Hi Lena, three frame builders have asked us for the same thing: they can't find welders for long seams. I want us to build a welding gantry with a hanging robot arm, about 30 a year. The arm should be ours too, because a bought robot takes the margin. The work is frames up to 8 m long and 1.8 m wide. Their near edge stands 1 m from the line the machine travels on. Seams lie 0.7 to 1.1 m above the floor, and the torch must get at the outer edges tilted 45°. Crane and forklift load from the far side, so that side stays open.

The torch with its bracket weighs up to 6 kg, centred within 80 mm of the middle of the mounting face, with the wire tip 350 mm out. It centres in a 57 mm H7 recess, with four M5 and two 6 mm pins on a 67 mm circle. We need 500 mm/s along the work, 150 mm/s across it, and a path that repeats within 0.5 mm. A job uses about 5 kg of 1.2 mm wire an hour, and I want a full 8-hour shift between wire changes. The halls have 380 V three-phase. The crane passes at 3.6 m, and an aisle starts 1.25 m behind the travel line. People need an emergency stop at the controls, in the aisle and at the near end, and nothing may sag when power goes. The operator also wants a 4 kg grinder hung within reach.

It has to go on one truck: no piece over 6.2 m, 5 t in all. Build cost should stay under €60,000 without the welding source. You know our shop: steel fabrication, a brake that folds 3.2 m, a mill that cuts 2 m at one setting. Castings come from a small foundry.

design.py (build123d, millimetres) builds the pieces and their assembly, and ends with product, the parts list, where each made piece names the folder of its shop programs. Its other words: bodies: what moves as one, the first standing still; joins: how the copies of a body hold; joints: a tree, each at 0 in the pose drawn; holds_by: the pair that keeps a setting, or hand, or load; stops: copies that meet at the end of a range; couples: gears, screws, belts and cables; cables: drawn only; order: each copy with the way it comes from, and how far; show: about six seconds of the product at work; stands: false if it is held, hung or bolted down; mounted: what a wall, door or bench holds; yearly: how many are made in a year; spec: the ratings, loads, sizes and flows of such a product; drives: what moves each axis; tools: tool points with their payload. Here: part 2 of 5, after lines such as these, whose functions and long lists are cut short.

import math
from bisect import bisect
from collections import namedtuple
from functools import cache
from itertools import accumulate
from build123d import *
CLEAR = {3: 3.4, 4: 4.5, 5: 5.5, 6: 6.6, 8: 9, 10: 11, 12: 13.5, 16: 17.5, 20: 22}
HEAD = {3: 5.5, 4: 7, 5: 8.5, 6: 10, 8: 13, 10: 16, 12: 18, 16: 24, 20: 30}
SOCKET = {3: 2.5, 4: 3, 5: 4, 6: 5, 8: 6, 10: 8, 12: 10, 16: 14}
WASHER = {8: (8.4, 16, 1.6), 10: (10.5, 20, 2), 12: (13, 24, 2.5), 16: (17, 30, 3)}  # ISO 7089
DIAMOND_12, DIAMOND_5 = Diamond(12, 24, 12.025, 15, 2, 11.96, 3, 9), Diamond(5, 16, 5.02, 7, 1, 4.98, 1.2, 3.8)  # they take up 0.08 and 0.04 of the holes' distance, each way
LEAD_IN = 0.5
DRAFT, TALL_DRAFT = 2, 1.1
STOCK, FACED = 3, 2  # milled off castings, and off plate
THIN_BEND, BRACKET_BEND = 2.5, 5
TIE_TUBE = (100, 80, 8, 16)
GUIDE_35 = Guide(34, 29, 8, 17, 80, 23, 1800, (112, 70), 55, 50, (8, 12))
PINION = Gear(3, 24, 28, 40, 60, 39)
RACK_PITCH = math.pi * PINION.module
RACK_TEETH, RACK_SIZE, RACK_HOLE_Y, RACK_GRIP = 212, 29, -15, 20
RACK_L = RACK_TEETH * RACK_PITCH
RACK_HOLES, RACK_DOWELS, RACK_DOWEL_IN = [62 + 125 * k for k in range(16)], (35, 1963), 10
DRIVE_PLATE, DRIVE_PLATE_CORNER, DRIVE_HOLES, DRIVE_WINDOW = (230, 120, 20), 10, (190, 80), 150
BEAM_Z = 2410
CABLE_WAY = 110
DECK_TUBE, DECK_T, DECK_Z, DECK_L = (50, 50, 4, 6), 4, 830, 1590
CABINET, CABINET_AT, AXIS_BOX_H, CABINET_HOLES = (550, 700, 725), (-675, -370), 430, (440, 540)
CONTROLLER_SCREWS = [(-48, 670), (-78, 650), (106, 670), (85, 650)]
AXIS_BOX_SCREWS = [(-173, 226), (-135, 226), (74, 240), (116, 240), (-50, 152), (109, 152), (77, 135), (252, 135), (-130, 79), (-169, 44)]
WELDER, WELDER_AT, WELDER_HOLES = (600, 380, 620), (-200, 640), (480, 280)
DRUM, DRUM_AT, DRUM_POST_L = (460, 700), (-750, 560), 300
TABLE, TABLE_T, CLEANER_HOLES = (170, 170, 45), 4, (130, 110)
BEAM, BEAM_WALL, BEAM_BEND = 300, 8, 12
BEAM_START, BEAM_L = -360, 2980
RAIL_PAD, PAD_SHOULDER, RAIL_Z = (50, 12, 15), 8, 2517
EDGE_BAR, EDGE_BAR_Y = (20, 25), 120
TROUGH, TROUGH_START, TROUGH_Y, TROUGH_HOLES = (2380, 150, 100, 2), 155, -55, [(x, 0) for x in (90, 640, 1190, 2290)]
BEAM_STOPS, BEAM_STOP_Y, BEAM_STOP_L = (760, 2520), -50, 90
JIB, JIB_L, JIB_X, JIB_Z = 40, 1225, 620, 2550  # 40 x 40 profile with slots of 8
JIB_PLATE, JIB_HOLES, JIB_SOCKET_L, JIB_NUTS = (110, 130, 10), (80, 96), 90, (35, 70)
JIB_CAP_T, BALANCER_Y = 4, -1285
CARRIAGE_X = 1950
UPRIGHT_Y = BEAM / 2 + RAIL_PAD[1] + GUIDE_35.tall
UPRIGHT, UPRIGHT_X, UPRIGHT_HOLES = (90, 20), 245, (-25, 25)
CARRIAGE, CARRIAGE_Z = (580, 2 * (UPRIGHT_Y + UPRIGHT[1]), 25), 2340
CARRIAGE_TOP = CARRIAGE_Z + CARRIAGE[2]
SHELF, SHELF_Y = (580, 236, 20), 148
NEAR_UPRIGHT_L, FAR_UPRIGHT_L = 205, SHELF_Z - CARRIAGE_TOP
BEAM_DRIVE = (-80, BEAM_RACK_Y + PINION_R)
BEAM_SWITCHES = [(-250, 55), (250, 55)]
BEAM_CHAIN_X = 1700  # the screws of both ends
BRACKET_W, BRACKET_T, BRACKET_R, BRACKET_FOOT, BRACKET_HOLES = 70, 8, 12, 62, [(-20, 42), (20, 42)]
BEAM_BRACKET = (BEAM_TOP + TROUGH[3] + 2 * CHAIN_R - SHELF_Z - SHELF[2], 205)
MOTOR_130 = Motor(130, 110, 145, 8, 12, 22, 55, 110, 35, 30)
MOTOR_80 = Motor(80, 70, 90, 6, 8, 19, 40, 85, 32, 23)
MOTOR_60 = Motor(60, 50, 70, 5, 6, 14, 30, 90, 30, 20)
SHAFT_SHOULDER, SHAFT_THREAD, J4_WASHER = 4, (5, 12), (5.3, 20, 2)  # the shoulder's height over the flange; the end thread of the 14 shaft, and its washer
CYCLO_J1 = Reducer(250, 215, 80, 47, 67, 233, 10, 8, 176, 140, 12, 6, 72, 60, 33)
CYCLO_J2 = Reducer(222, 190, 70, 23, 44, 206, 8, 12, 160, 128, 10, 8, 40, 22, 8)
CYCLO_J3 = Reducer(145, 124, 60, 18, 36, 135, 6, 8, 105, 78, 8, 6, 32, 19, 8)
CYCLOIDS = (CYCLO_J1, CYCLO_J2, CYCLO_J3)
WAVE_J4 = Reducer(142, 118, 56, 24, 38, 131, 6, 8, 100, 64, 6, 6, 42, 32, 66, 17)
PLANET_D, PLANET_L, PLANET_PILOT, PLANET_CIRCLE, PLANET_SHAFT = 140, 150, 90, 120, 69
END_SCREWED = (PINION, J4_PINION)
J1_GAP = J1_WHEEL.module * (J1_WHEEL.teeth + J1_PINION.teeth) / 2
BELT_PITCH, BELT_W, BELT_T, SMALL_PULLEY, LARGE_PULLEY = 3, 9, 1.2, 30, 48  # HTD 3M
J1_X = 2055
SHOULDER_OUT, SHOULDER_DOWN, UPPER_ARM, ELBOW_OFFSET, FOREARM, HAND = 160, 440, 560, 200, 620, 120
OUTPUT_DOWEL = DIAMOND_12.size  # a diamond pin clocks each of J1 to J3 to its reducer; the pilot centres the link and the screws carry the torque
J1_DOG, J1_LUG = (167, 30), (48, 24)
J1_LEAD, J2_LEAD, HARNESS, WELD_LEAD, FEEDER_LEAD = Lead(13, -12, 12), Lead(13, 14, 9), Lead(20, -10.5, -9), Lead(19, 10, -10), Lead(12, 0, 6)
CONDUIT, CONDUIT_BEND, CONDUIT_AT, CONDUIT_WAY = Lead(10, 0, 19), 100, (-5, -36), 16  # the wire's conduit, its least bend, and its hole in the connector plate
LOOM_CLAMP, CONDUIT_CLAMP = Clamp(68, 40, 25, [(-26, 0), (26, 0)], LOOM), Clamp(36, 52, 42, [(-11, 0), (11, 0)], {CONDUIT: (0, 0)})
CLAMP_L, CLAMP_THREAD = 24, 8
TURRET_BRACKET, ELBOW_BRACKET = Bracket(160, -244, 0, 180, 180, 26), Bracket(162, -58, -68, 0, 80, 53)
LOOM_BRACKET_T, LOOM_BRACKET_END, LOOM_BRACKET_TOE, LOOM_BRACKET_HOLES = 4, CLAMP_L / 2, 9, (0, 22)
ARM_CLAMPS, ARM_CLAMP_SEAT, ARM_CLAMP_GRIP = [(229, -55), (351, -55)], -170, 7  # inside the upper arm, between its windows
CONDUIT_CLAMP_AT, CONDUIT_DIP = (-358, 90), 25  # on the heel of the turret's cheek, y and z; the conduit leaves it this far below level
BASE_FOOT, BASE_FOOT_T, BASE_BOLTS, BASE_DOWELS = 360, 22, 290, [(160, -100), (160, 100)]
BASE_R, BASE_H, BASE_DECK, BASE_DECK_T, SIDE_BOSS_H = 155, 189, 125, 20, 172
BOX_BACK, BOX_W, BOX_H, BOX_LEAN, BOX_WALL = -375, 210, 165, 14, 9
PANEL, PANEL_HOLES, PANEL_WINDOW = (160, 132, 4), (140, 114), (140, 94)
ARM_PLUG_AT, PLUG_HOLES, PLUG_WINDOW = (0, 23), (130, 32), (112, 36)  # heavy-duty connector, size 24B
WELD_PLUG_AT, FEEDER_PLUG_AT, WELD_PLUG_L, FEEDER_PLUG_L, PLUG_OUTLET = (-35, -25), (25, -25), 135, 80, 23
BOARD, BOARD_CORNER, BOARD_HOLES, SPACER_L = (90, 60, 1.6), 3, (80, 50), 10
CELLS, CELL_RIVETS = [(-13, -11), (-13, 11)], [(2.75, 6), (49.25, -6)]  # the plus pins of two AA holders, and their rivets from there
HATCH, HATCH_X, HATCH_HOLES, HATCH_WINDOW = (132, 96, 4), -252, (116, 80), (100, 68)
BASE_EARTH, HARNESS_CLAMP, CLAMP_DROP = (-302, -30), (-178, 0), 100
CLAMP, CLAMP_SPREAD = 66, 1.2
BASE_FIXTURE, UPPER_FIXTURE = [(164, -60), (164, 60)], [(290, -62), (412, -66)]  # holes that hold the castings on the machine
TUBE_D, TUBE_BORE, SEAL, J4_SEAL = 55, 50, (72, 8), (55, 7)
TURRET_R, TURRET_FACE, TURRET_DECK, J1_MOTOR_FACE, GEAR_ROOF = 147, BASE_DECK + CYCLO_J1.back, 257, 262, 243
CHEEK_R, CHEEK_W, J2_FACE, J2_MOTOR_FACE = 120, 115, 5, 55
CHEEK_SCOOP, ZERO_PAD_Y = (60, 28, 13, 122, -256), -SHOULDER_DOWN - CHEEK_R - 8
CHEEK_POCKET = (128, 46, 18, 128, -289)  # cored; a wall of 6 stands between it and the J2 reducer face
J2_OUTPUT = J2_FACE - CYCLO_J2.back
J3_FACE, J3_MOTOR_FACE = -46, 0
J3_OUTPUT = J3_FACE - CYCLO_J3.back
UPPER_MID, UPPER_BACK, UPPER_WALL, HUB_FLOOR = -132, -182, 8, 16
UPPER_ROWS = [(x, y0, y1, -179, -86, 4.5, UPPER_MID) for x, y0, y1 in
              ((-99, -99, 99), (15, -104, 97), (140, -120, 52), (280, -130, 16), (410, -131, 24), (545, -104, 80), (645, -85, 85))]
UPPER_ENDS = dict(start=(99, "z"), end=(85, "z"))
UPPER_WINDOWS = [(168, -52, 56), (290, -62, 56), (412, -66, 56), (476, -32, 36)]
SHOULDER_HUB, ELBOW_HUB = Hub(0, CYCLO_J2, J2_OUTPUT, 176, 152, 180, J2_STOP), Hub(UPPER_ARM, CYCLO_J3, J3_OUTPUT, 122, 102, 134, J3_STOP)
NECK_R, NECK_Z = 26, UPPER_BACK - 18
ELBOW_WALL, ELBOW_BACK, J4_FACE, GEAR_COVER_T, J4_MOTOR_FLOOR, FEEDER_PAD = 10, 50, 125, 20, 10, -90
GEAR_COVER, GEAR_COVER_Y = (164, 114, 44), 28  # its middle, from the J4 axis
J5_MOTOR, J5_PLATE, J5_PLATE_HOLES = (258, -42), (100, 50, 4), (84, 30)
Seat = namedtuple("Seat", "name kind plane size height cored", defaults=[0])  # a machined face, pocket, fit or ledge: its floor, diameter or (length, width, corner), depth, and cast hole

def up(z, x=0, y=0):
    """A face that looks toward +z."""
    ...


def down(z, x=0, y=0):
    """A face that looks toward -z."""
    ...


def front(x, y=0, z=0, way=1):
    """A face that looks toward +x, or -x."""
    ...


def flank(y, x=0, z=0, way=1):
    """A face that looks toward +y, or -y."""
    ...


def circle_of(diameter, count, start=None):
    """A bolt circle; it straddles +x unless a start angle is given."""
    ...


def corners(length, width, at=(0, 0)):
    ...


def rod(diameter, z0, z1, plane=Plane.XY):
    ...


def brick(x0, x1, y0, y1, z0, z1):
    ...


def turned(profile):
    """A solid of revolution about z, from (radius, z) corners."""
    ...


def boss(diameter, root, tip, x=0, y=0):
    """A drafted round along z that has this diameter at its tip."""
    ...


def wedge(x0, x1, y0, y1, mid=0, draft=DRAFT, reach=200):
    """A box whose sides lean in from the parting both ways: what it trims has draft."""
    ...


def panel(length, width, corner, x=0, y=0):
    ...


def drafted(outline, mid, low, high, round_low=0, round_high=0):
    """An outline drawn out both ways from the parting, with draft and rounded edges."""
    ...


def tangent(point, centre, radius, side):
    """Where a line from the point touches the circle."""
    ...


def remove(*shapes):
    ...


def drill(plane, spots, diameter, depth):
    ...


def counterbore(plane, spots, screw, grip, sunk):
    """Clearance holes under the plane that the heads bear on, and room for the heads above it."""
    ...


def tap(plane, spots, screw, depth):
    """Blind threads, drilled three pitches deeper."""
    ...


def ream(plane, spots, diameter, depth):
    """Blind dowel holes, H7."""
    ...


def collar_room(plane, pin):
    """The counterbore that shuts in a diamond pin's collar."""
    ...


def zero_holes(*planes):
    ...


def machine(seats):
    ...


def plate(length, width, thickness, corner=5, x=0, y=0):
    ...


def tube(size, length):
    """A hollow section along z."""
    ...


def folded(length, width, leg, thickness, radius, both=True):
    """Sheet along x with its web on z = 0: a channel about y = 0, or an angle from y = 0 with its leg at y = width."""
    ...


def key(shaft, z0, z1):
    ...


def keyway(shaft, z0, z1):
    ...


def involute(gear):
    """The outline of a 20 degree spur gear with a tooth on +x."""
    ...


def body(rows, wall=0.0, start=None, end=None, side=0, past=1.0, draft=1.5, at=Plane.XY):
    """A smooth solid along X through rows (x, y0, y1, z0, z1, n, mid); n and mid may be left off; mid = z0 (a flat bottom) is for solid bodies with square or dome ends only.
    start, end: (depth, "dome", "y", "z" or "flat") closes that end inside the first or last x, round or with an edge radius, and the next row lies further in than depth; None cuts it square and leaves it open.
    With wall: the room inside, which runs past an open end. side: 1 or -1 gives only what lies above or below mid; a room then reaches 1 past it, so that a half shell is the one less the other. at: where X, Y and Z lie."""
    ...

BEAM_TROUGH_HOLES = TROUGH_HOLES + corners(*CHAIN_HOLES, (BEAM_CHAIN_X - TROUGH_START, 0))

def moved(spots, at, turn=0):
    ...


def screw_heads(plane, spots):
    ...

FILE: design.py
def cabinet(height, switch_z, handle_z, latches):
    """A closed cabinet with its door toward +x: hinges, latches, main switch, door handle and rear vents."""
    depth, width = CABINET[0] / 2, CABINET[1] / 2
    extrude(panel(CABINET[0] - 24, CABINET[1], 4, -12), height)
    add(brick(depth - 24, depth - 20, 8 - width, width - 8, 10, height - 10))
    extrude(front(depth - 20, 0, height / 2) * panel(CABINET[1] - 4, height - 8, 6), 20)
    extrude(front(depth, 90 - width, switch_z) * panel(76, 76, 10), 14)
    add(rod(56, 0, 26, front(depth, 90 - width, switch_z)))
    add(brick(depth, depth + 44, 82 - width, 98 - width, switch_z - 36, switch_z + 36))
    extrude(front(depth, 90 - width, handle_z) * panel(44, 84, 10), 6)
    extrude(front(depth, 90 - width, handle_z) * panel(18, 70, 6), 24)
    add([rod(26, 0, 6, front(depth, 30 - width, z)) for z in latches])
    for z in (60, height - 60):
        add(rod(14, z - 30, z + 30, up(0, depth - 14, width)))
    remove(*[brick(-depth, 6 - depth, 80 - width, width - 80, height - 70 - 24 * k, height - 60 - 24 * k) for k in range(6)])


CABINET_DOOR, CABINET_FLANK = front(CABINET[0] / 2), flank(-CABINET[1] / 2, way=-1)


def make_controller():
    with BuildPart() as part:
        cabinet(CABINET[2], 320, 220, (60, CABINET[2] - 60))
        screw_heads(CABINET_DOOR, CONTROLLER_SCREWS)
        screw_heads(CABINET_FLANK, [(235, 58 + 215 * k) for k in range(4)])
        drill(CABINET_FLANK, [(-100 + 40 * column + 20 * (row % 2), 50 + 30 * row) for column in range(8) for row in range(5)], 16, 4)  # vents
        for z in (690, 630, 530):
            add(rod(34, 0, 16, front(CABINET[0] / 2, 270, z)))
        drill(down(0), corners(*CABINET_HOLES), 10, 24)
    return part.part


def make_axis_cabinet():
    with BuildPart() as part:
        cabinet(AXIS_BOX_H, 110, 225, (130, 260))
        screw_heads(CABINET_DOOR, AXIS_BOX_SCREWS)
        screw_heads(CABINET_FLANK, [(100 * k, 12) for k in range(-2, 3)] + [(235, 68), (235, AXIS_BOX_H - 27), (-235, AXIS_BOX_H - 27)])
        for x, y in ((60, side * (CABINET[1] / 2 - 30)) for side in (-1, 1)):
            add(rod(22, 0, 12, up(AXIS_BOX_H, x, y)))
            add(Solid.make_torus(20, 5, flank(y, x, AXIS_BOX_H + 28)))
    return part.part


def make_stop_button():
    with BuildPart() as part:
        add(turned([(0, 0), (15, 0), (15, 8), (9, 8), (9, 16), (20, 18), (20, 24), (12, 28), (0, 28)]))
    return part.part


def make_welding_source():
    depth, width, height = WELDER
    with BuildPart() as part:
        extrude(front(-depth / 2, 0, 10 + height / 2) * panel(width, height - 20, 45), depth)
        fillet(part.faces().sort_by(Axis.X)[-1].edges(), 20)
        extrude(front(depth / 2, 0, 470) * panel(290, 170, 14), -8, mode=Mode.SUBTRACT)
        add([rod(30, -8, 14, front(depth / 2, y, z)) for y, z in ((-100, 430), (-20, 430), (-20, 520))])  # knobs
        add([rod(14, -8, -4, front(depth / 2, y, z)) for y, z in (*[(-130 + 30 * k, 475) for k in range(4)], (-130, 535), (120, 535), (120, 505))])  # keys
        for z in (430, 520):
            extrude(front(depth / 2 - 8, 52, z) * panel(90, 36, 3), 3)  # displays
        add([rod(44, 0, 16, front(depth / 2, y, 110)) for y in (-110, 110)])
        remove(*[brick(depth / 2 - 8, depth / 2, -130, 130, 170 + 26 * k, 184 + 26 * k) for k in range(7)])
        for x, y in corners(*WELDER_HOLES):
            add(rod(44, 0, 30, up(0, x, y)))
        add(Solid.make_torus(20, 5, flank(0, 220, height + 14)))
        drill(down(0), corners(*WELDER_HOLES), 10, 24)
    return part.part


def make_wire_drum():
    r, height = DRUM[0] / 2, DRUM[1]
    with BuildPart() as part:
        add(turned([(0, 0), (r, 0), (r, 25), (r - 5, 25), (r - 5, height - 25), (r, height - 25), (r, height), (25, height + 170), (25, height + 200), (0, height + 200)]))
    return part.part


CUTTER_PLANE, CUTTER_HOLES = flank(65, -10), [(0, -150), (0, -195)]
CLEANER_H, CLAMP_HOLES = 215, [(-30, -45), (-30, 45)]


def make_cleaner_body():
    """The reamer's air motor and lift cylinder."""
    with BuildPart() as part:
        plate(160, 140, 14)
        extrude(panel(100, 130, 8), CLEANER_H)
        extrude(up(70) * panel(40, 70, 6, 66), 130)
        drill(down(0), corners(*CLEANER_HOLES), 6, 14)
        drill(CUTTER_PLANE, CUTTER_HOLES, 6, 14)
        drill(up(CLEANER_H), CLAMP_HOLES, 6, 14)
    return part.part


def make_cleaner_head():
    """V-block, clamp cylinder and reamer."""
    with BuildPart() as part:
        extrude(up(CLEANER_H) * panel(100, 130, 8), 110)
        with BuildSketch(up(260)):
            Polygon((-15, 0), (15, -30), (51, -30), (51, 30), (15, 30), align=None)
        extrude(amount=70, mode=Mode.SUBTRACT)
        add(rod(15, 250, 315, up(0, 18)))
        add(rod(44, 0, 50, flank(65, 0, 292)))
        counterbore(up(CLEANER_H + 28), CLAMP_HOLES, 6, 28, 82)
    return part.part


def make_wire_cutter():
    with BuildPart() as part:
        extrude(up(45) * panel(90, 100, 6, 50, 115), 190)
        add(brick(60, 90, 80, 86, 235, 320))
        add(brick(60, 90, 100, 106, 235, 320))
        add(brick(60, 90, 80, 106, 312, 320))
        add(brick(-22, 20, 65, 71, 135, 210))
        drill(CUTTER_PLANE.offset(6), CUTTER_HOLES, CLEAR[6], 6)
    return part.part


# ---------------------------------------------------------------- beam and jib
def make_beam_half(near):
    with BuildPart() as part:
        folded(BEAM_L, BEAM, BEAM / 2, BEAM_WALL, BEAM_BEND)
        drill(flank(BEAM / 2, -BEAM_START, BEAM / 2), [(0, 0)], CABLE_WAY, BEAM)
        if near:
            drill(up(BEAM_WALL), corners(*JIB_HOLES, (JIB_X - BEAM_START, 0)), 8, BEAM_WALL)
            drill(flank(-BEAM / 2, TROUGH_START - BEAM_START, BEAM / 2 + TROUGH_Y, way=-1), BEAM_TROUGH_HOLES, 6, BEAM_WALL)
    return part.part


def make_beam_end():
    with BuildPart() as part:
        plate(BEAM - 4, BEAM - 4, BEAM_WALL, BEAM_BEND + BEAM_WALL - 2)
    return part.part


def make_edge_bar():
    with BuildPart() as part:
        add(brick(0, GUIDE_35.length, -EDGE_BAR[0] / 2, EDGE_BAR[0] / 2, 0, EDGE_BAR[1]))
    return part.part


BUFFER_DROP = BEAM_Z - CARRIAGE_Z - 12


def make_beam_stop():
    with BuildPart() as part:
        tube(TIE_TUBE, BEAM_STOP_L)
        drill(front(TIE_TUBE[0] / 2, 0, BEAM_STOP_L - BUFFER_DROP), [(0, 0)], 10, TIE_TUBE[2])
    return part.part


def make_jib_plate():
    with BuildPart() as part:
        plate(*JIB_PLATE)
        drill(up(JIB_PLATE[2]), corners(*JIB_HOLES), CLEAR[8], JIB_PLATE[2])
    return part.part


def make_jib_socket():
    with BuildPart() as part:
        tube(DECK_TUBE, JIB_SOCKET_L)
        drill(flank(DECK_TUBE[1] / 2), [(0, -z) for z in JIB_NUTS], CLEAR[6], DECK_TUBE[2])
    return part.part


JIB_SLOT = [(4, 20), (4, 16), (10, 16), (10, 13), (5, 8)]
JIB_OUTLINE = [point for turn in (0, 90, 180, 270) for point in moved([(18, 20), *JIB_SLOT, *[(-x, y) for x, y in JIB_SLOT[::-1]], (-18, 20)], (0, 0), turn)]


def make_jib():
    with BuildPart() as part:
        with BuildSketch():
            Polygon(*JIB_OUTLINE, align=None)
        extrude(amount=JIB_L)
        tap(up(JIB_L), [(0, 0)], 6, 14)
    return part.part


def make_jib_cap():
    with BuildPart() as part:
        plate(JIB + 2, JIB + 2, JIB_CAP_T, 3)
        drill(up(JIB_CAP_T), [(0, 0)], CLEAR[6], JIB_CAP_T)
    return part.part


def make_slot_nut():
    with BuildPart() as part:
        with BuildSketch():
            Polygon((8, 16), (-8, 16), (-8, 12.5), (-4.5, 9), (4.5, 9), (8, 12.5), align=None)
        extrude(amount=10, both=True)
        drill(flank(16), [(0, 0)], 6, 7)
    return part.part


def make_tool_slider():
    """It runs in the jib's lower slot, and has an eye."""
    with BuildPart() as part:
        with BuildSketch():
            Polygon((-3.9, -28), (3.9, -28), (3.9, -15.95), (9.8, -15.95), (9.8, -13), (5, -8.2), (-5, -8.2), (-9.8, -13), (-9.8, -15.95), (-3.9, -15.95), align=None)
        extrude(amount=20, both=True)
        add(Solid.make_torus(14, 2.5, front(0, -40)))
    return part.part


def make_balancer():
    """Hung from z = 0: ring, swivel, spring drum and nozzle."""
    with BuildPart() as part:
        with BuildSketch(Plane.XZ):
            with Locations((0, -100)):
                Circle(62)
            Polygon((-16, -30), (-50, -68), (-56, -122), (-28, -186), (28, -186), (56, -122), (50, -68), (16, -30), align=None)
        extrude(amount=18, both=True)
        add(flank(0, 0, -100) * turned([(0, -32), (40, -32), (56, -18), (56, 18), (40, 32), (0, 32)]))
        add(rod(8, -32, -18))
        add(Solid.make_torus(11, 2, flank(0, 0, -8.95)))
    return part.part


def make_balancer_hook():
    """The end of the rope, drawn in: ball stop and hook."""
    with BuildPart() as part:
        add(rod(3, -256, -186))
        add(Pos(0, 0, -216) * Solid.make_sphere(10))
        add(Solid.make_torus(9, 2, flank(0, 0, -265)))
    return part.part


# ---------------------------------------------------------------- carriage
UPRIGHT_SCREWS = [(x + hole, y) for x, y in corners(2 * UPRIGHT_X, 2 * UPRIGHT_Y + UPRIGHT[1]) for hole in UPRIGHT_HOLES]
SHELF_SCREWS = [(x, y) for x, y in UPRIGHT_SCREWS if y > 0]
BEAM_BRACKET_AT = (BEAM_CHAIN_X - CARRIAGE_X, TROUGH_Y + BEAM_BRACKET[1])


def make_carriage_plate():
    """Milled on both sides, for the uprights and the arm's base."""
    with BuildPart() as part:
        plate(*CARRIAGE, 3)
        drill(up(CARRIAGE[2]), UPRIGHT_SCREWS, CLEAR[10], CARRIAGE[2])
        drill(up(CARRIAGE[2], J1_X - CARRIAGE_X), corners(BASE_BOLTS, BASE_BOLTS), 16, CARRIAGE[2])
        drill(up(CARRIAGE[2], J1_X - CARRIAGE_X), BASE_DOWELS, 12, CARRIAGE[2])
    return part.part


def make_upright(length):
    """Flat bar along z; the far ones also carry the shelf."""
    width, thick = UPRIGHT
    with BuildPart() as part:
        add(brick(-width / 2, width / 2, -thick / 2, thick / 2, 0, length))
        counterbore(flank(2, 0, RAIL_Z - CARRIAGE_TOP), corners(GUIDE_35.square, GUIDE_35.square), GUIDE_35.screw, thick / 2 + 2, thick / 2 - 2)
        tap(down(0), [(x, 0) for x in UPRIGHT_HOLES], 10, 24)
        if length == FAR_UPRIGHT_L:
            tap(up(length), [(x, 0) for x in UPRIGHT_HOLES], 10, 24)
    return part.part


def make_shelf():
    top, thick = up(SHELF[2]), SHELF[2]
    with BuildPart() as part:
        plate(*SHELF, 10, 0, SHELF_Y)
        extrude(panel(DRIVE_WINDOW, DRIVE_WINDOW, 15, *BEAM_DRIVE), thick, mode=Mode.SUBTRACT)
        drill(top, SHELF_SCREWS, CLEAR[10], thick)
        drill(top, corners(*DRIVE_HOLES, BEAM_DRIVE), CLEAR[12], thick)
        drill(top, BEAM_SWITCHES, 18, thick)
        drill(top, moved(BRACKET_HOLES, BEAM_BRACKET_AT), 8, thick)
    return part.part


# ---------------------------------------------------------------- standard parts
def make_screw(size, length):
    with BuildPart() as part:
        add(turned([(0, -length), (size / 2, -length), (size / 2, 0), (HEAD[size] / 2, 0), (HEAD[size] / 2, 0.9 * size), (HEAD[size] / 2 - 0.1 * size, size), (0, size)]))
        with BuildSketch(up(size)):
            RegularPolygon(SOCKET[size] / 2, 6, major_radius=False)
        extrude(amount=-0.55 * size, mode=Mode.SUBTRACT)
    return part.part


def make_bolt(size, length):
    with BuildPart() as part:
        with BuildSketch():
            RegularPolygon(0.75 * size, 6, major_radius=False)
        extrude(amount=0.625 * size)
        add(rod(size, -length, 0))
    return part.part


def make_set_screw(size, length):
    with BuildPart() as part:
        add(rod(size, -length, 0))
        with BuildSketch():
            RegularPolygon(size / 4, 6, major_radius=False)
        extrude(amount=-0.55 * size, mode=Mode.SUBTRACT)
    return part.part


def make_dowel(size, length):
    with BuildPart() as part:
        add(rod(size, 0, length))
        chamfer(part.edges().filter_by(GeomType.CIRCLE), size / 10)
    return part.part


def make_diamond_pin(pin):
    """The shank stands on the collar, at z = 0. The head below is relieved along x, and bears with two lands along y."""
    shank, collar, head, end, lead = pin.shank / 2, pin.collar / 2, pin.head / 2, pin.length / 2, pin.size / 10
    land = Vector(pin.land / 2, math.sqrt(head ** 2 - (pin.land / 2) ** 2))
    with BuildPart() as part:
        add(turned([(0, -end), (head - lead, -end), (head, 2 * lead - end), (head, -pin.collar_t), (collar, -pin.collar_t), (collar, 0), (shank, 0), (shank, end - lead), (shank - lead, end), (0, end)]))
        with BuildSketch(down(-pin.collar_t)):
            x, y, _ = land * 2 - Vector(pin.waist / 2, 0)
            Polygon((pin.waist / 2, 0), (x, -y), (pin.size, -y), (pin.size, y), (x, y), align=None)
            mirror(about=Plane.YZ)
        extrude(amount=end, mode=Mode.SUBTRACT)
    return part.part


def make_ring(bore, outside, length):
    with BuildPart() as part:
        add(turned([(bore / 2, 0), (outside / 2, 0), (outside / 2, length), (bore / 2, length)]))
    return part.part


def make_lock_nut():
    with BuildPart() as part:
        with BuildSketch():
            RegularPolygon(12, 6, major_radius=False)
            Circle(9, mode=Mode.SUBTRACT)
        extrude(amount=4)
    return part.part


def make_grease_nipple():
    with BuildPart() as part:
        with BuildSketch():
            RegularPolygon(3.5, 6, major_radius=False)
        extrude(amount=3)
        add(turned([(0, -6), (3, -6), (3, 1), (2, 5), (3.2, 7), (2, 10), (0, 10)]))
    return part.part


def make_earth_stud():
    with BuildPart() as part:
        with BuildSketch(up(0), up(7)):
            RegularPolygon(5, 6, major_radius=False)
        extrude(amount=5)
        add([rod(6, -6, 16), rod(12, 5, 7)])
    return part.part


def make_cable_clip(diameter, height):
    """An eye on an M4 post; the cable passes along x."""
    with BuildPart() as part:
        add([rod(4, -4, 0), rod(6, 0, height - diameter / 2 - 1), rod(diameter + 4, -4, 4, front(0, 0, height))])
        remove(rod(diameter, -4, 4, front(0, 0, height)))
    return part.part


def clamp_eye(lead):
    return CLAMP_SPREAD * lead.z, BOX_CEILING.origin.Z - CLAMP_DROP - CLAMP_SPREAD * lead.x


def make_cable_clamp():
    """A split block on a post; the five leads pass along x."""
    with BuildPart() as part:
        add([rod(6, -6, 0), rod(16, 0, CLAMP_DROP - CLAMP / 2)])
        extrude(front(-10, 0, CLAMP_DROP) * panel(CLAMP, CLAMP, 10), 20)
        remove(*[rod(lead.diameter, -10, 10, front(0, -CLAMP_SPREAD * lead.z, CLAMP_DROP + CLAMP_SPREAD * lead.x)) for lead in (J1_LEAD, J2_LEAD, HARNESS, WELD_LEAD, FEEDER_LEAD)])
    return part.part


def make_split_clamp(clamp, threaded=False):
    """The leads pass along y. Two screws draw the cap down and squeeze the rubber insert round them; a threaded cap takes its screws from below."""
    with BuildPart() as part:
        plate(clamp.width, CLAMP_L, clamp.height, 3)
        remove(*[rod(lead.diameter, -CLAMP_L, CLAMP_L, flank(0, -across, clamp.middle - low)) for lead, (low, across) in clamp.leads.items()])
        drill(down(0), clamp.holes, CLEAR[5], clamp.height - (CLAMP_THREAD if threaded else 0))
        if threaded:
            drill(up(clamp.height), clamp.holes, 5, CLAMP_THREAD)
    return part.part


def make_buffer(diameter, height, thread, reach):
    with BuildPart() as part:
        add(turned([(0, -reach), (thread / 2, -reach), (thread / 2, 0), (diameter / 2, 0), (diameter / 2, height - 8), (diameter / 2 - 5, height), (0, height)]))
    return part.part


def make_limit_switch():
    with BuildPart() as part:
        add(turned([(0, 0), (9, 0), (9, 80), (6, 80), (6, 92), (0, 92)]))
    return part.part


# ---------------------------------------------------------------- guides and racks
def rail_holes(guide):
    return [guide.length / 2 + guide.pitch * (k - (guide.holes - 1) / 2) for k in range(guide.holes)]


def rail_section(guide, play=0):
    half, high = guide.width / 2 + play, guide.height
    side = [(half, 0), (half, 0.3 * high), (half - 5, 0.45 * high), (half - 5, 0.6 * high), (half, 0.75 * high), (half, high - 3), (half - 3, high + play)]
    return Plane.YZ * Face(Wire.make_polygon(side + [(-y, z) for y, z in side[::-1]]))


def make_rail(guide):
    with BuildPart() as part:
        extrude(rail_section(guide), guide.length)
        counterbore(up(guide.grip), [(x, 0) for x in rail_holes(guide)], guide.screw, guide.grip, guide.height)
    return part.part


def make_block(guide):
    length, width = guide.block
    with BuildPart() as part:
        add(brick(-0.35 * length, 0.35 * length, -width / 2, width / 2, 9, guide.tall))
        add(brick(-length / 2, length / 2, -width / 2 + 1, width / 2 - 1, 9, guide.tall - 8))
        extrude(rail_section(guide, 0.04), length, both=True, mode=Mode.SUBTRACT)
        drill(up(guide.tall), corners(guide.square, guide.square), *guide.thread)
    return part.part


def make_rack():
    """Along x, with its pitch line on y = 0 and a gap at each end."""
    module, slope = PINION.module, math.tan(math.radians(20))
    tip, root = RACK_PITCH / 4 - module * slope, RACK_PITCH / 4 + 1.25 * module * slope
    teeth = [((k + 0.5) * RACK_PITCH + x, y) for k in range(RACK_TEETH) for x, y in ((-root, -1.25 * module), (-tip, module), (tip, module), (root, -1.25 * module))]
    outline = [(0, module - RACK_SIZE), (RACK_L, module - RACK_SIZE), (RACK_L, -1.25 * module), *teeth[::-1], (0, -1.25 * module)]
    with BuildPart() as part:
        extrude(Face(Wire.make_polygon(outline)), RACK_SIZE)
        counterbore(up(RACK_GRIP), [(x, RACK_HOLE_Y) for x in RACK_HOLES], 8, RACK_GRIP, 10)
        drill(up(RACK_SIZE), [(x, RACK_HOLE_Y) for x in RACK_DOWELS], 8, RACK_SIZE)
    return part.part


# ---------------------------------------------------------------- servo motors: flange face on z = 0, shaft toward +z
def motor_holes(motor):
    return circle_of(motor.circle, 4)


def motor_socket(motor):
    """The mouth of the one keyed socket for power, brake and encoder."""
    return flank(0.62 * motor.frame, 0, 0.13 * motor.frame - motor.stator)


def octagon(motor):
    with BuildSketch() as sketch:
        RegularPolygon(motor.frame / 2 - 1, 8, major_radius=False, rotation=22.5)
    return sketch.sketch


def make_stator(motor):
    with BuildPart() as part:
        extrude(panel(motor.frame, motor.frame, motor.frame / 10), -motor.flange)
        extrude(octagon(motor), -motor.stator)
        add(rod(motor.pilot - 0.04, 0, 2.5))
        add(rod(0.25 * motor.frame, -0.2 * motor.frame, 0, motor_socket(motor)))
        remove(rod(0.55 * motor.frame + 1, motor.flange - motor.stator, -motor.flange), rod(motor.shaft + 3.06, -motor.stator, 3))
        drill(up(0), motor_holes(motor), CLEAR[motor.screw], motor.flange)
    return part.part


def make_rotor(motor):
    """Shaft, magnets, brake disc and code disc."""
    disc_z, code_z = -motor.stator - 0.3 * motor.brake, -motor.stator - motor.brake - motor.encoder / 2
    with BuildPart() as part:
        add(rod(motor.shaft, 0, motor.reach))
        add(rod(motor.shaft + 3, code_z, SHAFT_SHOULDER))
        add(rod(0.55 * motor.frame, motor.flange - motor.stator + 0.1, -motor.flange - 0.1))
        add(rod(0.6 * motor.frame, disc_z, -motor.stator - 0.3))
        add(rod(0.45 * motor.frame, code_z, code_z + 1.5))
        key(motor.shaft, 6, motor.reach - 1)
        if motor is MOTOR_60:
            drill(up(motor.reach), [(0, 0)], *SHAFT_THREAD)
    return part.part


def make_brake(motor):
    with BuildPart() as part:
        extrude(up(-motor.stator) * octagon(motor), -motor.brake)
        chamfer(part.faces().sort_by(Axis.Z)[0].edges(), motor.frame / 30)
        remove(rod(0.6 * motor.frame + 2, -motor.stator - 0.3 * motor.brake - 0.3, -motor.stator), rod(motor.shaft + 4, -motor.stator - motor.brake, -motor.stator))
    return part.part


def make_encoder(motor):
    face = -motor.stator - motor.brake
    with BuildPart() as part:
        add(rod(0.62 * motor.frame, face - motor.encoder, face))
        fillet(part.faces().sort_by(Axis.Z)[0].edges(), motor.frame / 20)
        remove(rod(0.52 * motor.frame, face - 0.75 * motor.encoder, face))
    return part.part


# ---------------------------------------------------------------- reducers
def case_holes(reducer):
    return circle_of(reducer.circle, reducer.count)


def output_holes(reducer):
    return circle_of(reducer.out_circle, reducer.out_count)


def dowel_hole(reducer):
    return [(reducer.out_circle / 2, 0)]


def output_joint(reducer, face, grip):
    """In the link that lies under this face: screw holes with spot faces for washers, and the dowel's hole."""
    under = down(face.origin.Z - grip, face.origin.X)
    drill(under.offset(3), output_holes(reducer), WASHER[reducer.out_screw][1] + 1, 3)
    drill(under, output_holes(reducer), CLEAR[reducer.out_screw], grip)
    drill(face, dowel_hole(reducer), OUTPUT_DOWEL, grip + 3)
    collar_room(up(face.origin.Z, face.origin.X + reducer.out_circle / 2), DIAMOND_12)


def carrier(reducer, play=0):
    """The output with the race of its main bearing."""
    r, length = reducer.output / 2 - 0.02 + play, reducer.length
    race = r + (reducer.pilot - reducer.output) / 4
    return turned([(0, 0), (r, 0), (r, 0.3 * length - play), (race, 0.4 * length - play), (race, 0.6 * length + play), (r, 0.7 * length + play), (r, length), (0, length)])


def eccentric(reducer, play=0):
    """The input shaft with its eccentric or wave generator."""
    r, length = reducer.shaft / 2 + play, reducer.length
    cam = (reducer.shaft + reducer.output) / 4 + play
    return turned([(0, 0), (r, 0), (r, 0.55 * length - play), (cam, 0.55 * length - play), (cam, 0.85 * length + play), (r, 0.85 * length + play), (r, length + reducer.tail), (0, length + reducer.tail)])


def make_case(reducer):
    with BuildPart() as part:
        add(rod(reducer.pilot - 0.04, 4, reducer.length))
        chamfer(part.edges().filter_by(GeomType.CIRCLE), LEAD_IN)
        add(rod(reducer.outer, reducer.front, reducer.back))
        remove(carrier(reducer, 0.04))
        drill(up(reducer.back), case_holes(reducer), CLEAR[reducer.screw], reducer.back - reducer.front)
        if reducer in CYCLOIDS:
            r, z = reducer.pilot / 2, reducer.back + 6
            remove(turned([(r - 2.5, z - 2), (r, z - 2), (r, z + 2), (r - 2.5, z + 2)]))
    return part.part


def make_output(reducer):
    with BuildPart() as part:
        add(carrier(reducer))
        remove(eccentric(reducer, 0.04))
        drill(down(0), output_holes(reducer), reducer.out_screw, 2.25 * reducer.out_screw)
        if reducer in CYCLOIDS:
            drill(down(0), dowel_hole(reducer), OUTPUT_DOWEL, OUTPUT_DOWEL)
    return part.part

def make_input(reducer):
    """A hollow shaft is keyed outside, for its wheel; the others inside, for the motor."""
    end = reducer.length + reducer.tail
    with BuildPart() as part:
        add(eccentric(reducer))
        remove(rod(reducer.shaft + 1, 0, 2))
        if reducer.tail > 20:
            chamfer(part.faces().sort_by(Axis.Z)[-1].edges(), LEAD_IN)
            key(reducer.shaft, end - reducer.plain - 19, end - reducer.plain - 1)
            remove(rod(reducer.bore, 0, end))
        else:
            remove(rod(reducer.bore, 0.4 * reducer.length, end))
            keyway(reducer.bore, 0.4 * reducer.length, end)
    return part.part


def stop_holes(hub, through_stop=True):
    """The case screws that pass through the stop arc, or the others, with the arc's middle on +x."""
    holes = moved(case_holes(hub.reducer), (0, 0), hub.stop.middle)
    return [(x, y) for x, y in holes if (abs(math.degrees(math.atan2(y, x))) < hub.stop.span / 2) == through_stop]


def make_stop_arc(hub):
    inner, outer, thick, _, span = hub.stop[:5]
    with BuildPart() as part:
        with BuildSketch() as sketch:
            Circle(outer)
            Circle(inner, mode=Mode.SUBTRACT)
            Polygon((0, 0), *[Vector(2 * outer, 0).rotate(Axis.Z, side * span / 2) for side in (-1, 1)], align=None, mode=Mode.INTERSECT)
            fillet([v for v in sketch.vertices() if abs(v.Y) > 1], 2)
        extrude(amount=thick)
        drill(up(thick), stop_holes(hub), CLEAR[hub.reducer.screw], thick)
    return part.part


def make_o_ring(reducer):
    with BuildPart() as part:
        Torus(reducer.pilot / 2 - 1, 1.5)
    return part.part


def planet_output(play=0):
    shoulder, shaft = PINION.length - PLANET_SHAFT, PINION.bore / 2
    return turned([(0, 0.5 - PLANET_SHAFT), (shaft, 0.5 - PLANET_SHAFT), (shaft, shoulder), (27.5 + play, shoulder), (27.5 + play, 25 - play), (52 + play, 25 - play), (52 + play, 70 + play), (0, 70 + play)])


def planet_input(play=0):
    return turned([(0, 70.5 - 20 * play), (30 + play, 70.5 - 20 * play), (30 + play, 90 + play), (20 + play, 90 + play), (20 + play, PLANET_L - 4 + play), (0, PLANET_L - 4 + play)])


def make_gearbox_case():
    """Output face on z = 0, shaft toward -z."""
    with BuildPart() as part:
        add(rod(PLANET_D, 0, PLANET_L))
        add(rod(PLANET_PILOT - 0.04, -4, 0))
        extrude(up(PLANET_L) * panel(MOTOR_130.frame, MOTOR_130.frame, 13), -36)
        remove(planet_output(0.04), planet_input(0.04), rod(MOTOR_130.pilot, PLANET_L - 5, PLANET_L))
        drill(down(0), circle_of(PLANET_CIRCLE, 4), 10, 20)
        drill(up(PLANET_L), motor_holes(MOTOR_130), MOTOR_130.screw, 18)
    return part.part


def make_gearbox_output():
    with BuildPart() as part:
        add(planet_output())
        key(PINION.bore, 3 - PLANET_SHAFT, PINION.length - PLANET_SHAFT - 3)
        remove(rod(10, -PLANET_SHAFT, 24 - PLANET_SHAFT))
    return part.part


def make_gearbox_input():
    with BuildPart() as part:
        add(planet_input())
        remove(rod(MOTOR_130.shaft, 92, PLANET_L))
        keyway(MOTOR_130.shaft, 92, PLANET_L)
    return part.part


# ---------------------------------------------------------------- gears and belt
def set_screw_plane(gear):
    return front(-gear.hub / 2, 0, (gear.width + gear.length) / 2, way=-1)


def make_gear(gear):
    bore = gear.bore / 2
    with BuildPart() as part:
        extrude(involute(gear), gear.width)
        add(turned([(0, gear.width), (gear.hub / 2, gear.width), (gear.hub / 2, gear.length - LEAD_IN), (gear.hub / 2 - LEAD_IN, gear.length), (0, gear.length)]))
        remove(turned([(0, 0), (bore + LEAD_IN, 0), (bore, LEAD_IN), (bore, gear.length - LEAD_IN), (bore + LEAD_IN, gear.length), (0, gear.length)]))
        keyway(gear.bore, 0, gear.length)
        if gear not in END_SCREWED:
            drill(set_screw_plane(gear), [(0, 0)], 6, gear.hub / 2 - bore + 2)
    return part.part


def pulley_radius(teeth):
    return teeth * BELT_PITCH / math.pi / 2 - 0.38


def make_pulley(teeth, bore):
    """Toothed from z = 0 between two flanges, with a hub for the set screw above."""
    radius = pulley_radius(teeth)
    with BuildPart() as part:
        with BuildSketch():
            Circle(radius)
            with PolarLocations(radius - 0.3, teeth):
                Circle(0.9, mode=Mode.SUBTRACT)
        extrude(amount=BELT_W + 1)
        add([rod(2 * radius + 5, z, z + 1) for z in (-1, BELT_W + 1)])
        add(rod(bore + 10, 0, BELT_W + 7))
        remove(rod(bore, -1, BELT_W + 7))
        keyway(bore, -1, BELT_W + 7)
        drill(front(-bore / 2 - 5, 0, BELT_W + 4, way=-1), [(0, 0)], 3, 6)
    return part.part


def make_belt():
    span = math.hypot(FOREARM - J5_MOTOR[0], J5_MOTOR[1])
    small, large = pulley_radius(SMALL_PULLEY), pulley_radius(LARGE_PULLEY)
    lean = math.asin((large - small) / span)
    sin, cos = math.sin(lean), math.cos(lean)
    with BuildPart() as part:
        with BuildSketch(Plane((*J5_MOTOR, 0), x_dir=(FOREARM - J5_MOTOR[0], -J5_MOTOR[1], 0), z_dir=(0, 0, 1))):
            for extra, mode in ((BELT_T, Mode.ADD), (0, Mode.SUBTRACT)):
                a, b = small + extra, large + extra
                with BuildLine():
                    ThreePointArc((-a * sin, a * cos), (-a, 0), (-a * sin, -a * cos))
                    Line((-a * sin, -a * cos), (span - b * sin, -b * cos))
                    ThreePointArc((span - b * sin, -b * cos), (span + b, 0), (span - b * sin, b * cos))
                    Line((span - b * sin, b * cos), (-a * sin, a * cos))
                make_face(mode=mode)
        extrude(amount=BELT_W)
    return part.part


# ---------------------------------------------------------------- base
BOX_SLOPE = math.tan(math.radians(BOX_LEAN))
PANEL_Z = 80
PANEL_PLANE = Plane((BOX_BACK + (PANEL_Z - STOCK) * BOX_SLOPE, 0, PANEL_Z), x_dir=(0, -1, 0), z_dir=(-1, 0, BOX_SLOPE))
BOX_CEILING, BOX_TAPER = down(BOX_H - 14), 0.035
HATCH_PLANE = Plane((HATCH_X, (PANEL_Z - STOCK) * BOX_TAPER - BOX_W / 2, PANEL_Z), x_dir=(1, 0, 0), z_dir=(0, -1, BOX_TAPER))
BASE_SEATS = [
    Seat("mounting face", "face", down(0), (BASE_FOOT + 4, BASE_FOOT + 4, 10), STOCK),
    Seat("deck round the pilot", "pocket", up(BASE_DECK + 3), 194, STOCK),
    Seat("pilot of the J1 reducer", "fit", up(BASE_DECK), CYCLO_J1.output, 3),
    Seat("bore of the cable tube", "fit", up(BASE_DECK - BASE_DECK_T - 4), TUBE_D, BASE_DECK_T + 4),
]


def connector_box(inset, rim, top):
    with BuildPart() as part:
        for z in (rim, top):
            back, width = BOX_BACK + inset + (z - STOCK) * BOX_SLOPE, BOX_W - 2 * inset - (z - STOCK) * 2 * BOX_TAPER
            with BuildSketch(up(z, back / 2)):
                RectangleRounded(-back, width, 20 - inset / 2)
        loft(ruled=True)
        fillet(part.faces().sort_by(Axis.Z)[-1].edges(), 10)
    return part.part


@cache
def base_skin():
    with BuildPart() as part:
        add(drafted(panel(BASE_FOOT, BASE_FOOT, 36), STOCK, -STOCK, BASE_FOOT_T + 2, 0, 4))
        add(turned([(0, STOCK), (BASE_R, STOCK), (BASE_R - 6, BASE_H), (140, BASE_H), (137, BASE_DECK - 6), (94, BASE_DECK - 6), (93, BASE_DECK + 6), (0, BASE_DECK + 6)]))
        fillet([e for e in part.edges().filter_by(GeomType.CIRCLE) if e.radius > 130], 4)
        add(connector_box(0, STOCK, BOX_H) - rod(290, 0, BASE_H))
        for side in (-1, 1):
            add(drafted(panel(76, 34, 14, 0, side * 157), 10, 10, SIDE_BOSS_H, 0, 5))
        add(drafted(panel(*J1_LUG, 4, -J1_DOG[0] - 2, -J1_DOG[1]), BOX_H - 2, BOX_H - 2, BASE_H - 1, 0, 2))
    return part.part


@cache
def base_room():
    ceiling = BASE_DECK - BASE_DECK_T - 2
    with BuildPart() as part:
        add(connector_box(BOX_WALL, -STOCK, BOX_CEILING.origin.Z))
        remove(boss(2 * BASE_R - 14, ceiling, BOX_H))
        add(boss(2 * BASE_R - 30, -STOCK, ceiling))
        extrude(PANEL_PLANE.offset(5) * panel(*PANEL_WINDOW, 12), -25)
        extrude(HATCH_PLANE.offset(5) * panel(*HATCH_WINDOW, 10), -25)
    return part.part


def make_base():
    with BuildPart() as part:
        add(base_skin())
        remove(base_room())
        machine(BASE_SEATS)
        counterbore(up(BASE_FOOT_T), corners(BASE_BOLTS, BASE_BOLTS), 16, BASE_FOOT_T, 3)
        ream(down(0), BASE_DOWELS, 12, 13)
        collar_room(down(0, *BASE_DOWELS[-1]), DIAMOND_12)
        drill(down(0), BASE_FIXTURE, CLEAR[6], BASE_FOOT_T + 4)
        output_joint(CYCLO_J1, up(BASE_DECK), BASE_DECK_T)
        zero_holes(flank(170, 0, 150))
        drill(PANEL_PLANE, corners(*PANEL_HOLES), 5, 14)
        drill(HATCH_PLANE.offset(1), corners(*HATCH_HOLES), 5, 14)
        tap(BOX_CEILING, [BASE_EARTH, HARNESS_CLAMP], 6, 8)
    return part.part


def make_connector_plate():
    with BuildPart() as part:
        plate(*PANEL, 10)
        drill(up(PANEL[2]), corners(*PANEL_HOLES), CLEAR[5], PANEL[2])
        drill(up(PANEL[2]), corners(*PLUG_HOLES, ARM_PLUG_AT), 4, PANEL[2])
        drill(up(PANEL[2]), [WELD_PLUG_AT, FEEDER_PLUG_AT], 18, PANEL[2])
        drill(up(PANEL[2]), [CONDUIT_AT], CONDUIT_WAY, PANEL[2])
        extrude(panel(*PLUG_WINDOW, 4, *ARM_PLUG_AT), PANEL[2], mode=Mode.SUBTRACT)
    return part.part


def make_battery_lid():
    """It carries the board, which comes out with it."""
    with BuildPart() as part:
        plate(*HATCH, 8)
        drill(up(HATCH[2]), corners(*HATCH_HOLES), CLEAR[5], HATCH[2])
        drill(up(HATCH[2]), corners(*BOARD_HOLES), 3, HATCH[2])
    return part.part


def make_arm_plug():
    """Six modules: two of four 40 A contacts for J1 and J2, two of eight 16 A for J3 to J6, twelve contacts for the brakes, and 36 for encoders and cells."""
    with BuildPart() as part:
        plate(142, 44, 5)
        extrude(panel(PLUG_WINDOW[0] - 2, PLUG_WINDOW[1] - 2, 4), -14)
        extrude(up(5) * panel(120, 44, 6), 105)
        chamfer(part.faces().sort_by(Axis.Z)[-1].edges(), 4)
        add(rod(40, 0, 22, front(60, 0, 80)))
        for y in (-24, 24):
            add(brick(-45, 45, y - 2, y + 2, 12, 34))
        drill(up(5), corners(*PLUG_HOLES), CLEAR[4], 5)
    return part.part


def make_round_plug(length):
    with BuildPart() as part:
        add(turned([(0, -14), (9, -14), (9, 0), (20, 0), (20, 22), (17, 25), (17, length - 7), (12, length), (0, length)]))
        add(rod(26, 0, 34, front(0, 0, length - PLUG_OUTLET)))
    return part.part


def make_battery_board():
    with BuildPart() as part:
        plate(*BOARD, BOARD_CORNER)
        drill(up(BOARD[2]), corners(*BOARD_HOLES), 3.2, BOARD[2])
        drill(up(BOARD[2]), [spot for cell in CELLS for spot in moved(CELL_RIVETS, cell)], 2.6, BOARD[2])
    return part.part


def make_spacer():
    with BuildPart() as part:
        with BuildSketch():
            RegularPolygon(2.75, 6, major_radius=False)
        extrude(amount=SPACER_L)
        add(rod(3, -4, 0))
        remove(rod(3, 3, SPACER_L))
    return part.part


TUBE_L = TURRET_DECK - BASE_DECK + BASE_DECK_T + 2
TUBE_OUTSIDE = [(TUBE_D / 2 - 0.5, 0), (TUBE_D / 2 + 0.045, 1), (TUBE_D / 2 + 0.045, BASE_DECK_T), (29, BASE_DECK_T), (29, BASE_DECK_T + 30),
                (TUBE_D / 2, BASE_DECK_T + 32), (TUBE_D / 2, TUBE_L - 3), (TUBE_D / 2 - 1, TUBE_L)]


def make_cable_tube():
    """Pressed into the base, 0.09 tight; it keeps the harness out of the grease."""
    with BuildPart() as part:
        add(turned([(TUBE_BORE / 2, 0), *TUBE_OUTSIDE, (TUBE_BORE / 2, TUBE_L)]))
    return part.part


def make_lip_seal(shaft, outside, width):
    inner, outer = shaft / 2, outside / 2
    with BuildPart() as part:
        add(turned([(inner + 1, 0), (outer, 0), (outer, width), (outer - 2, width), (outer - 2, 2), (inner + 3, 2), (inner + 2, width - 1), (inner, width - 1), (inner, width - 3)]))
    return part.part


# ---------------------------------------------------------------- loom brackets
def bracket_size(bracket):
    return LOOM_CLAMP.width, bracket.reach + LOOM_BRACKET_END, bracket.foot + LOOM_BRACKET_TOE


def bracket_holes(bracket):
    """The foot's screws, in the link's frame."""
    return moved([(-bracket.foot, -y) for y in LOOM_BRACKET_HOLES], bracket[:2], bracket.turn)


def tap_for(bracket):
    for x, y in bracket_holes(bracket):
        tap(down(bracket.z, x, y), [(0, 0)], 6, 12)


def bracket_seat(bracket, way=-1):
    """The face under its clamp, in the link's frame; y runs away from the foot, or toward it."""
    normal = Vector(1, 0, 0).rotate(Axis.Z, bracket.turn)
    return Plane((bracket.x, bracket.y, bracket.z - bracket.reach), x_dir=Vector(0, 0, way).cross(normal), z_dir=normal)


def make_loom_bracket(bracket):
    width, length, foot = bracket_size(bracket)
    with BuildPart() as part:
        folded(width, length, foot, LOOM_BRACKET_T, BRACKET_BEND, both=False)
        drill(up(LOOM_BRACKET_T, width / 2, LOOM_BRACKET_END), LOOM_CLAMP.holes, 5, LOOM_BRACKET_T)
        drill(flank(length, width / 2, bracket.foot), [(x, 0) for x in LOOM_BRACKET_HOLES], CLEAR[6], LOOM_BRACKET_T)
    return part.part


# ---------------------------------------------------------------- turret
SHOULDER = (SHOULDER_OUT, -SHOULDER_DOWN)
GEAR_ROOM, PINION_ROOM, ROOT_POCKET = 206, 72, flank(0, 138, 76)
J1_MOTOR_PLANE = flank(-J1_MOTOR_FACE, -J1_GAP, way=-1)
J1_NIPPLE, J2_NIPPLE = up(TURRET_R + 5, -4, -224), up(J2_MOTOR_FACE, SHOULDER_OUT, -SHOULDER_DOWN - 78)
J1_OUTLET, J2_OUTLET = flank(2 - TURRET_DECK, 0, -80, way=-1), up(J2_MOTOR_FACE, SHOULDER_OUT, 78 - SHOULDER_DOWN)  # plugged; opened for greasing
HEEL_SLOPE = math.tan(math.radians(DRAFT))
HEEL_PLANE = Plane((SHOULDER_OUT - CHEEK_R + CONDUIT_CLAMP_AT[1] * HEEL_SLOPE, *CONDUIT_CLAMP_AT), x_dir=(0, -1, 0), z_dir=(-1, 0, HEEL_SLOPE))
CONDUIT_SEAT = Plane(HEEL_PLANE.location * Rot(0, 0, -CONDUIT_DIP))
TURRET_SEATS = [
    Seat("J2 reducer face", "pocket", down(J2_FACE, *SHOULDER), 2 * CHEEK_R + 4, J2_FACE, CYCLO_J2.pilot - 10),
    Seat("pilot of the J2 reducer", "fit", down(J2_FACE + 27, *SHOULDER), CYCLO_J2.pilot, 27, MOTOR_130.pilot - 10),
    Seat("pilot of the J2 motor", "fit", down(J2_MOTOR_FACE + 4, *SHOULDER), MOTOR_130.pilot, J2_MOTOR_FACE + 4 - J2_FACE - 27, MOTOR_130.pilot - 10),
    Seat("J2 motor face", "pocket", up(J2_MOTOR_FACE, *SHOULDER), 180, STOCK, MOTOR_130.pilot),
    Seat("J1 reducer face", "face", flank(-TURRET_FACE, -13), (420, 302, 10), 6),
    Seat("pilot of the J1 reducer", "fit", flank(-TURRET_FACE - 14), CYCLO_J1.pilot, 14, GEAR_ROOM),
    Seat("seat of the lip seal", "fit", flank(-GEAR_ROOF - SEAL[1]), SEAL[0], SEAL[1]),
    Seat("way of the cable tube", "pocket", flank(-TURRET_DECK - 12), TUBE_D + 4, TURRET_DECK + 12 - GEAR_ROOF - SEAL[1]),
    Seat("J1 motor face", "pocket", J1_MOTOR_PLANE, (136, 136, 12), 6),
    Seat("pilot of the J1 motor", "fit", J1_MOTOR_PLANE.offset(-6), MOTOR_130.pilot, 6, PINION_ROOM),
]


def cheek_outline(inset, root):
    radius = CHEEK_R - inset
    heel, toe = (SHOULDER_OUT - radius, root), (191 - inset - (TURRET_FACE + root) * 0.36, root)
    with BuildSketch() as sketch:
        with BuildLine():
            touch = tangent(toe, SHOULDER, radius, -1)
            Polyline((heel[0], -SHOULDER_DOWN), heel, toe, touch)
            ThreePointArc(touch, (SHOULDER_OUT, -SHOULDER_DOWN - radius), (heel[0], -SHOULDER_DOWN))
        make_face()
        fillet(sketch.vertices().group_by(Axis.Y)[-1], 18)
    return sketch.sketch


def drum(radius, x, deck, edge):
    """A round about the J1 direction, from the reducer face to the deck."""
    with BuildPart() as part:
        add(rod(2 * radius, -deck - 1, -TURRET_FACE + 10, flank(0, x)))
        fillet(part.edges().filter_by(GeomType.CIRCLE).sort_by(Axis.Y)[0], edge)
        add(wedge(-400, 400, -deck, -TURRET_FACE + 5.8, draft=TALL_DRAFT), mode=Mode.INTERSECT)
    return part.part


@cache
def turret_skin():
    with BuildPart() as part:
        add(drafted(cheek_outline(0, 5.5 - TURRET_FACE), 0, 0, CHEEK_W, 0, 9))
        add(drum(TURRET_R, 0, TURRET_DECK, 22))
        add(drum(93, -J1_GAP, J1_MOTOR_FACE + 5, 6))
        add(drafted(panel(70, 50, 14, -4, -222), 100, 100, J1_NIPPLE.origin.Z, 0, 4))
        add(drafted(panel(36, 24, 6, SHOULDER_OUT, ZERO_PAD_Y + 12), 0, 0, 40, 0, 4))
        remove(drafted(panel(*CHEEK_SCOOP), CHEEK_W + 1, CHEEK_W - 4, CHEEK_W + 1, 3))
        remove(drafted(cheek_outline(19, -290), CHEEK_W + 1, J2_MOTOR_FACE + STOCK, CHEEK_W + 1, 7))
        remove(boss(MOTOR_130.pilot - 10, J2_MOTOR_FACE + 4, J2_FACE + 24, *SHOULDER))
    return part.part


@cache
def turret_room():
    """The cores, with their prints."""
    with BuildPart() as part:
        add([rod(GEAR_ROOM, -GEAR_ROOF, 0, flank(0)), rod(56, -258, 0, ROOT_POCKET)])
        fillet(part.edges().filter_by(GeomType.CIRCLE), 5)
        add(rod(PINION_ROOM, -56, 60, J1_MOTOR_PLANE))
        add(wedge(-400, 400, -J1_MOTOR_FACE - 45, -TURRET_FACE + 60), mode=Mode.INTERSECT)
        add(drafted(Pos(*SHOULDER) * disc(CYCLO_J2.pilot - 8), 0, -35, J2_FACE + 24))
        add(drafted(panel(*CHEEK_POCKET), 0, -35, 42, 0, 8))
    return part.part


def make_turret():
    with BuildPart() as part:
        add(turret_skin())
        remove(turret_room())
        machine(TURRET_SEATS)
        tap(flank(-TURRET_FACE), case_holes(CYCLO_J1), CYCLO_J1.screw, 18)
        tap(J1_MOTOR_PLANE, motor_holes(MOTOR_130), MOTOR_130.screw, 16)
        tap(down(J2_FACE, *SHOULDER), case_holes(CYCLO_J2), CYCLO_J2.screw, 17)
        tap(up(J2_MOTOR_FACE, *SHOULDER), motor_holes(MOTOR_130), MOTOR_130.screw, 15)
        drill(J2_NIPPLE, [(0, 0)], 6, 24)
        drill(J2_OUTLET, [(0, 0)], 6, 24)
        drill(J1_OUTLET.offset(2), [(0, 0)], 6, 15)
        drill(J1_NIPPLE, [(0, 0)], 6, 10)
        drill(J1_NIPPLE, [(0, 0)], 5, 62)
        tap(flank(-TURRET_FACE, *J1_DOG), [(0, 0)], 16, 27)
        tap_for(TURRET_BRACKET)
        tap(CONDUIT_SEAT, CONDUIT_CLAMP.holes, 5, 10)
        zero_holes(up(J1_NIPPLE.origin.Z, 0, -207), flank(ZERO_PAD_Y, SHOULDER_OUT, 20, way=-1))
    return part.part


# ---------------------------------------------------------------- upper arm
HUBS = (SHOULDER_HUB, ELBOW_HUB)
UPPER_SEATS = [
    *[Seat("cover face", "face", down(UPPER_BACK, hub.x), (hub.rim + 4, hub.rim + 4, 10), STOCK) for hub in HUBS],
    *[Seat("hub face", "pocket", up(hub.output + 3, hub.x), hub.stop.lug_room, 16) for hub in HUBS],
    *[Seat("pilot of the reducer", "fit", up(hub.output, hub.x), hub.reducer.output, 3) for hub in HUBS],
]


@cache
def upper_skin():
    with BuildPart() as part:
        add(body(UPPER_ROWS, **UPPER_ENDS))
        for hub in HUBS:
            add(boss(hub.boss, UPPER_MID + 6, hub.output + 3 + STOCK, hub.x))
            add(boss(hub.rim, UPPER_MID - 6, UPPER_BACK - STOCK, hub.x))
            lug = drafted(panel(44, hub.stop.lug_width, 4, hub.stop.outer - 22), UPPER_MID + 30, UPPER_MID + 30, hub.output + hub.stop.lug_height)
            add(Pos(hub.x) * Rot(0, 0, hub.stop.lug_turn) * lug)
    return part.part


@cache
def upper_room():
    with BuildPart() as part:
        add(body(UPPER_ROWS, UPPER_WALL, **UPPER_ENDS))
        remove(boss(ELBOW_HUB.boss - 8, J3_OUTPUT, J3_OUTPUT - HUB_FLOOR - 2, UPPER_ARM))
        add(boss(SHOULDER_HUB.opening, UPPER_MID + 3, J2_OUTPUT - HUB_FLOOR - 2))
        for hub in HUBS:
            remove(boss(hub.rim, UPPER_BACK, UPPER_BACK + 17, hub.x))
            add(boss(hub.opening - 2, UPPER_MID - 3, UPPER_BACK - 30, hub.x))
        for x, y, diameter in UPPER_WINDOWS:
            add(boss(diameter - 2, UPPER_MID + 20, -60, x, y))
        remove(*[drafted(panel(CLAMP_L + 6, LOOM_CLAMP.width + 6, 6, x, y), UPPER_BACK, UPPER_BACK, ARM_CLAMP_SEAT) for x, y in ARM_CLAMPS])
    return part.part


def cover_holes(hub):
    return circle_of((hub.opening + hub.rim) / 2, 6)


def make_upper_arm():
    with BuildPart() as part:
        add(upper_skin())
        remove(upper_room())
        machine(UPPER_SEATS)
        drill(up(UPPER_BACK + 16), UPPER_FIXTURE, CLEAR[6], 16)
        for x, y in ARM_CLAMPS:
            counterbore(down(ARM_CLAMP_SEAT - ARM_CLAMP_GRIP, x, y), moved(LOOM_CLAMP.holes, (0, 0), 90), 5, ARM_CLAMP_GRIP, 3)
        for hub in HUBS:
            output_joint(hub.reducer, up(hub.output, hub.x), HUB_FLOOR)
            zero_holes(flank(hub.boss / 2 + 1, hub.x, hub.output - 3.5))
            tap(down(UPPER_BACK, hub.x), cover_holes(hub), 4, 9)
    return part.part


def make_hub_cover(hub):
    """A low dome, with a neck for the harness on the joint's axis."""
    rim, inner = hub.rim / 2, hub.opening / 2
    with BuildPart() as part:
        with BuildSketch(Plane.XZ):
            with BuildLine():
                Polyline((inner - 4, 0), (rim, 0), (rim, 3), (rim - 2, 5), (inner, 5))
                RadiusArc((inner, 5), (NECK_R + 5, 13), -4 * inner)
                Polyline((NECK_R + 5, 13), (NECK_R + 4, 18), (NECK_R, 18), (NECK_R, 10))
                RadiusArc((NECK_R, 10), (inner - 4, 0), 4 * inner)
            make_face()
        revolve()
        drill(up(5), cover_holes(hub), CLEAR[4], 5)
    return part.part


def make_shoulder_cover():
    return make_hub_cover(SHOULDER_HUB)


def make_elbow_cover():
    return make_hub_cover(ELBOW_HUB)


# ---------------------------------------------------------------- elbow
J4_PLANE = front(J4_FACE, -ELBOW_OFFSET)
GEAR_COVER_PLANE = front(ELBOW_BACK, GEAR_COVER_Y - ELBOW_OFFSET, way=-1)
FEEDER_PLANE = front(FEEDER_PAD, way=-1)
J3_NIPPLE, J3_OUTLET = up(J3_MOTOR_FACE, 47), up(J3_MOTOR_FACE, -47)
LOOM_PAD, LOOM_PAD_AT = (22, 44, 10), (ELBOW_BRACKET.x - ELBOW_BRACKET.foot, ELBOW_BRACKET.y - sum(LOOM_BRACKET_HOLES) / 2)
ELBOW_SEATS = [
    Seat("J3 reducer face", "pocket", down(J3_FACE), 162, 10, CYCLO_J3.pilot - 10),
    Seat("pilot of the J3 reducer", "fit", down(J3_FACE + 25), CYCLO_J3.pilot, 25),
    Seat("pilot of the J3 motor", "fit", down(J3_MOTOR_FACE + 4), MOTOR_80.pilot, J3_MOTOR_FACE + 4 - J3_FACE - 25),
    Seat("J3 motor face", "pocket", up(J3_MOTOR_FACE), 110, STOCK),
    Seat("J4 reducer face", "face", J4_PLANE, (160, 160, 10), 6),
    Seat("pilot of the J4 reducer", "fit", J4_PLANE.offset(-19), WAVE_J4.pilot, 19, 100),
    Seat("seat of the gear cover", "pocket", GEAR_COVER_PLANE, (GEAR_COVER[0] + 4, GEAR_COVER[1] + 4, GEAR_COVER[2] + 2), 6),
    Seat("feeder pad", "face", FEEDER_PLANE, (84, 84, 10), 6),
    Seat("pad of the loom bracket", "pocket", down(ELBOW_BRACKET.z, *LOOM_PAD_AT), (36, 48, 11), STOCK),
]


def pad(plane, outline, depth):
    """Stock for a face that stands square to the parting: it reaches this deep into the link, and has draft."""
    way, x = plane.z_dir.X, plane.origin.X
    reach = STOCK + outline.bounding_box().size.Y / 2 * math.tan(math.radians(DRAFT))
    with BuildPart() as part:
        extrude(plane.offset(-depth) * outline, depth + 10)
        add(wedge(*sorted((x + way * reach, x - way * depth)), -400, 400), mode=Mode.INTERSECT)
    return part.part


def disc(diameter):
    return Face(Wire.make_circle(diameter / 2))
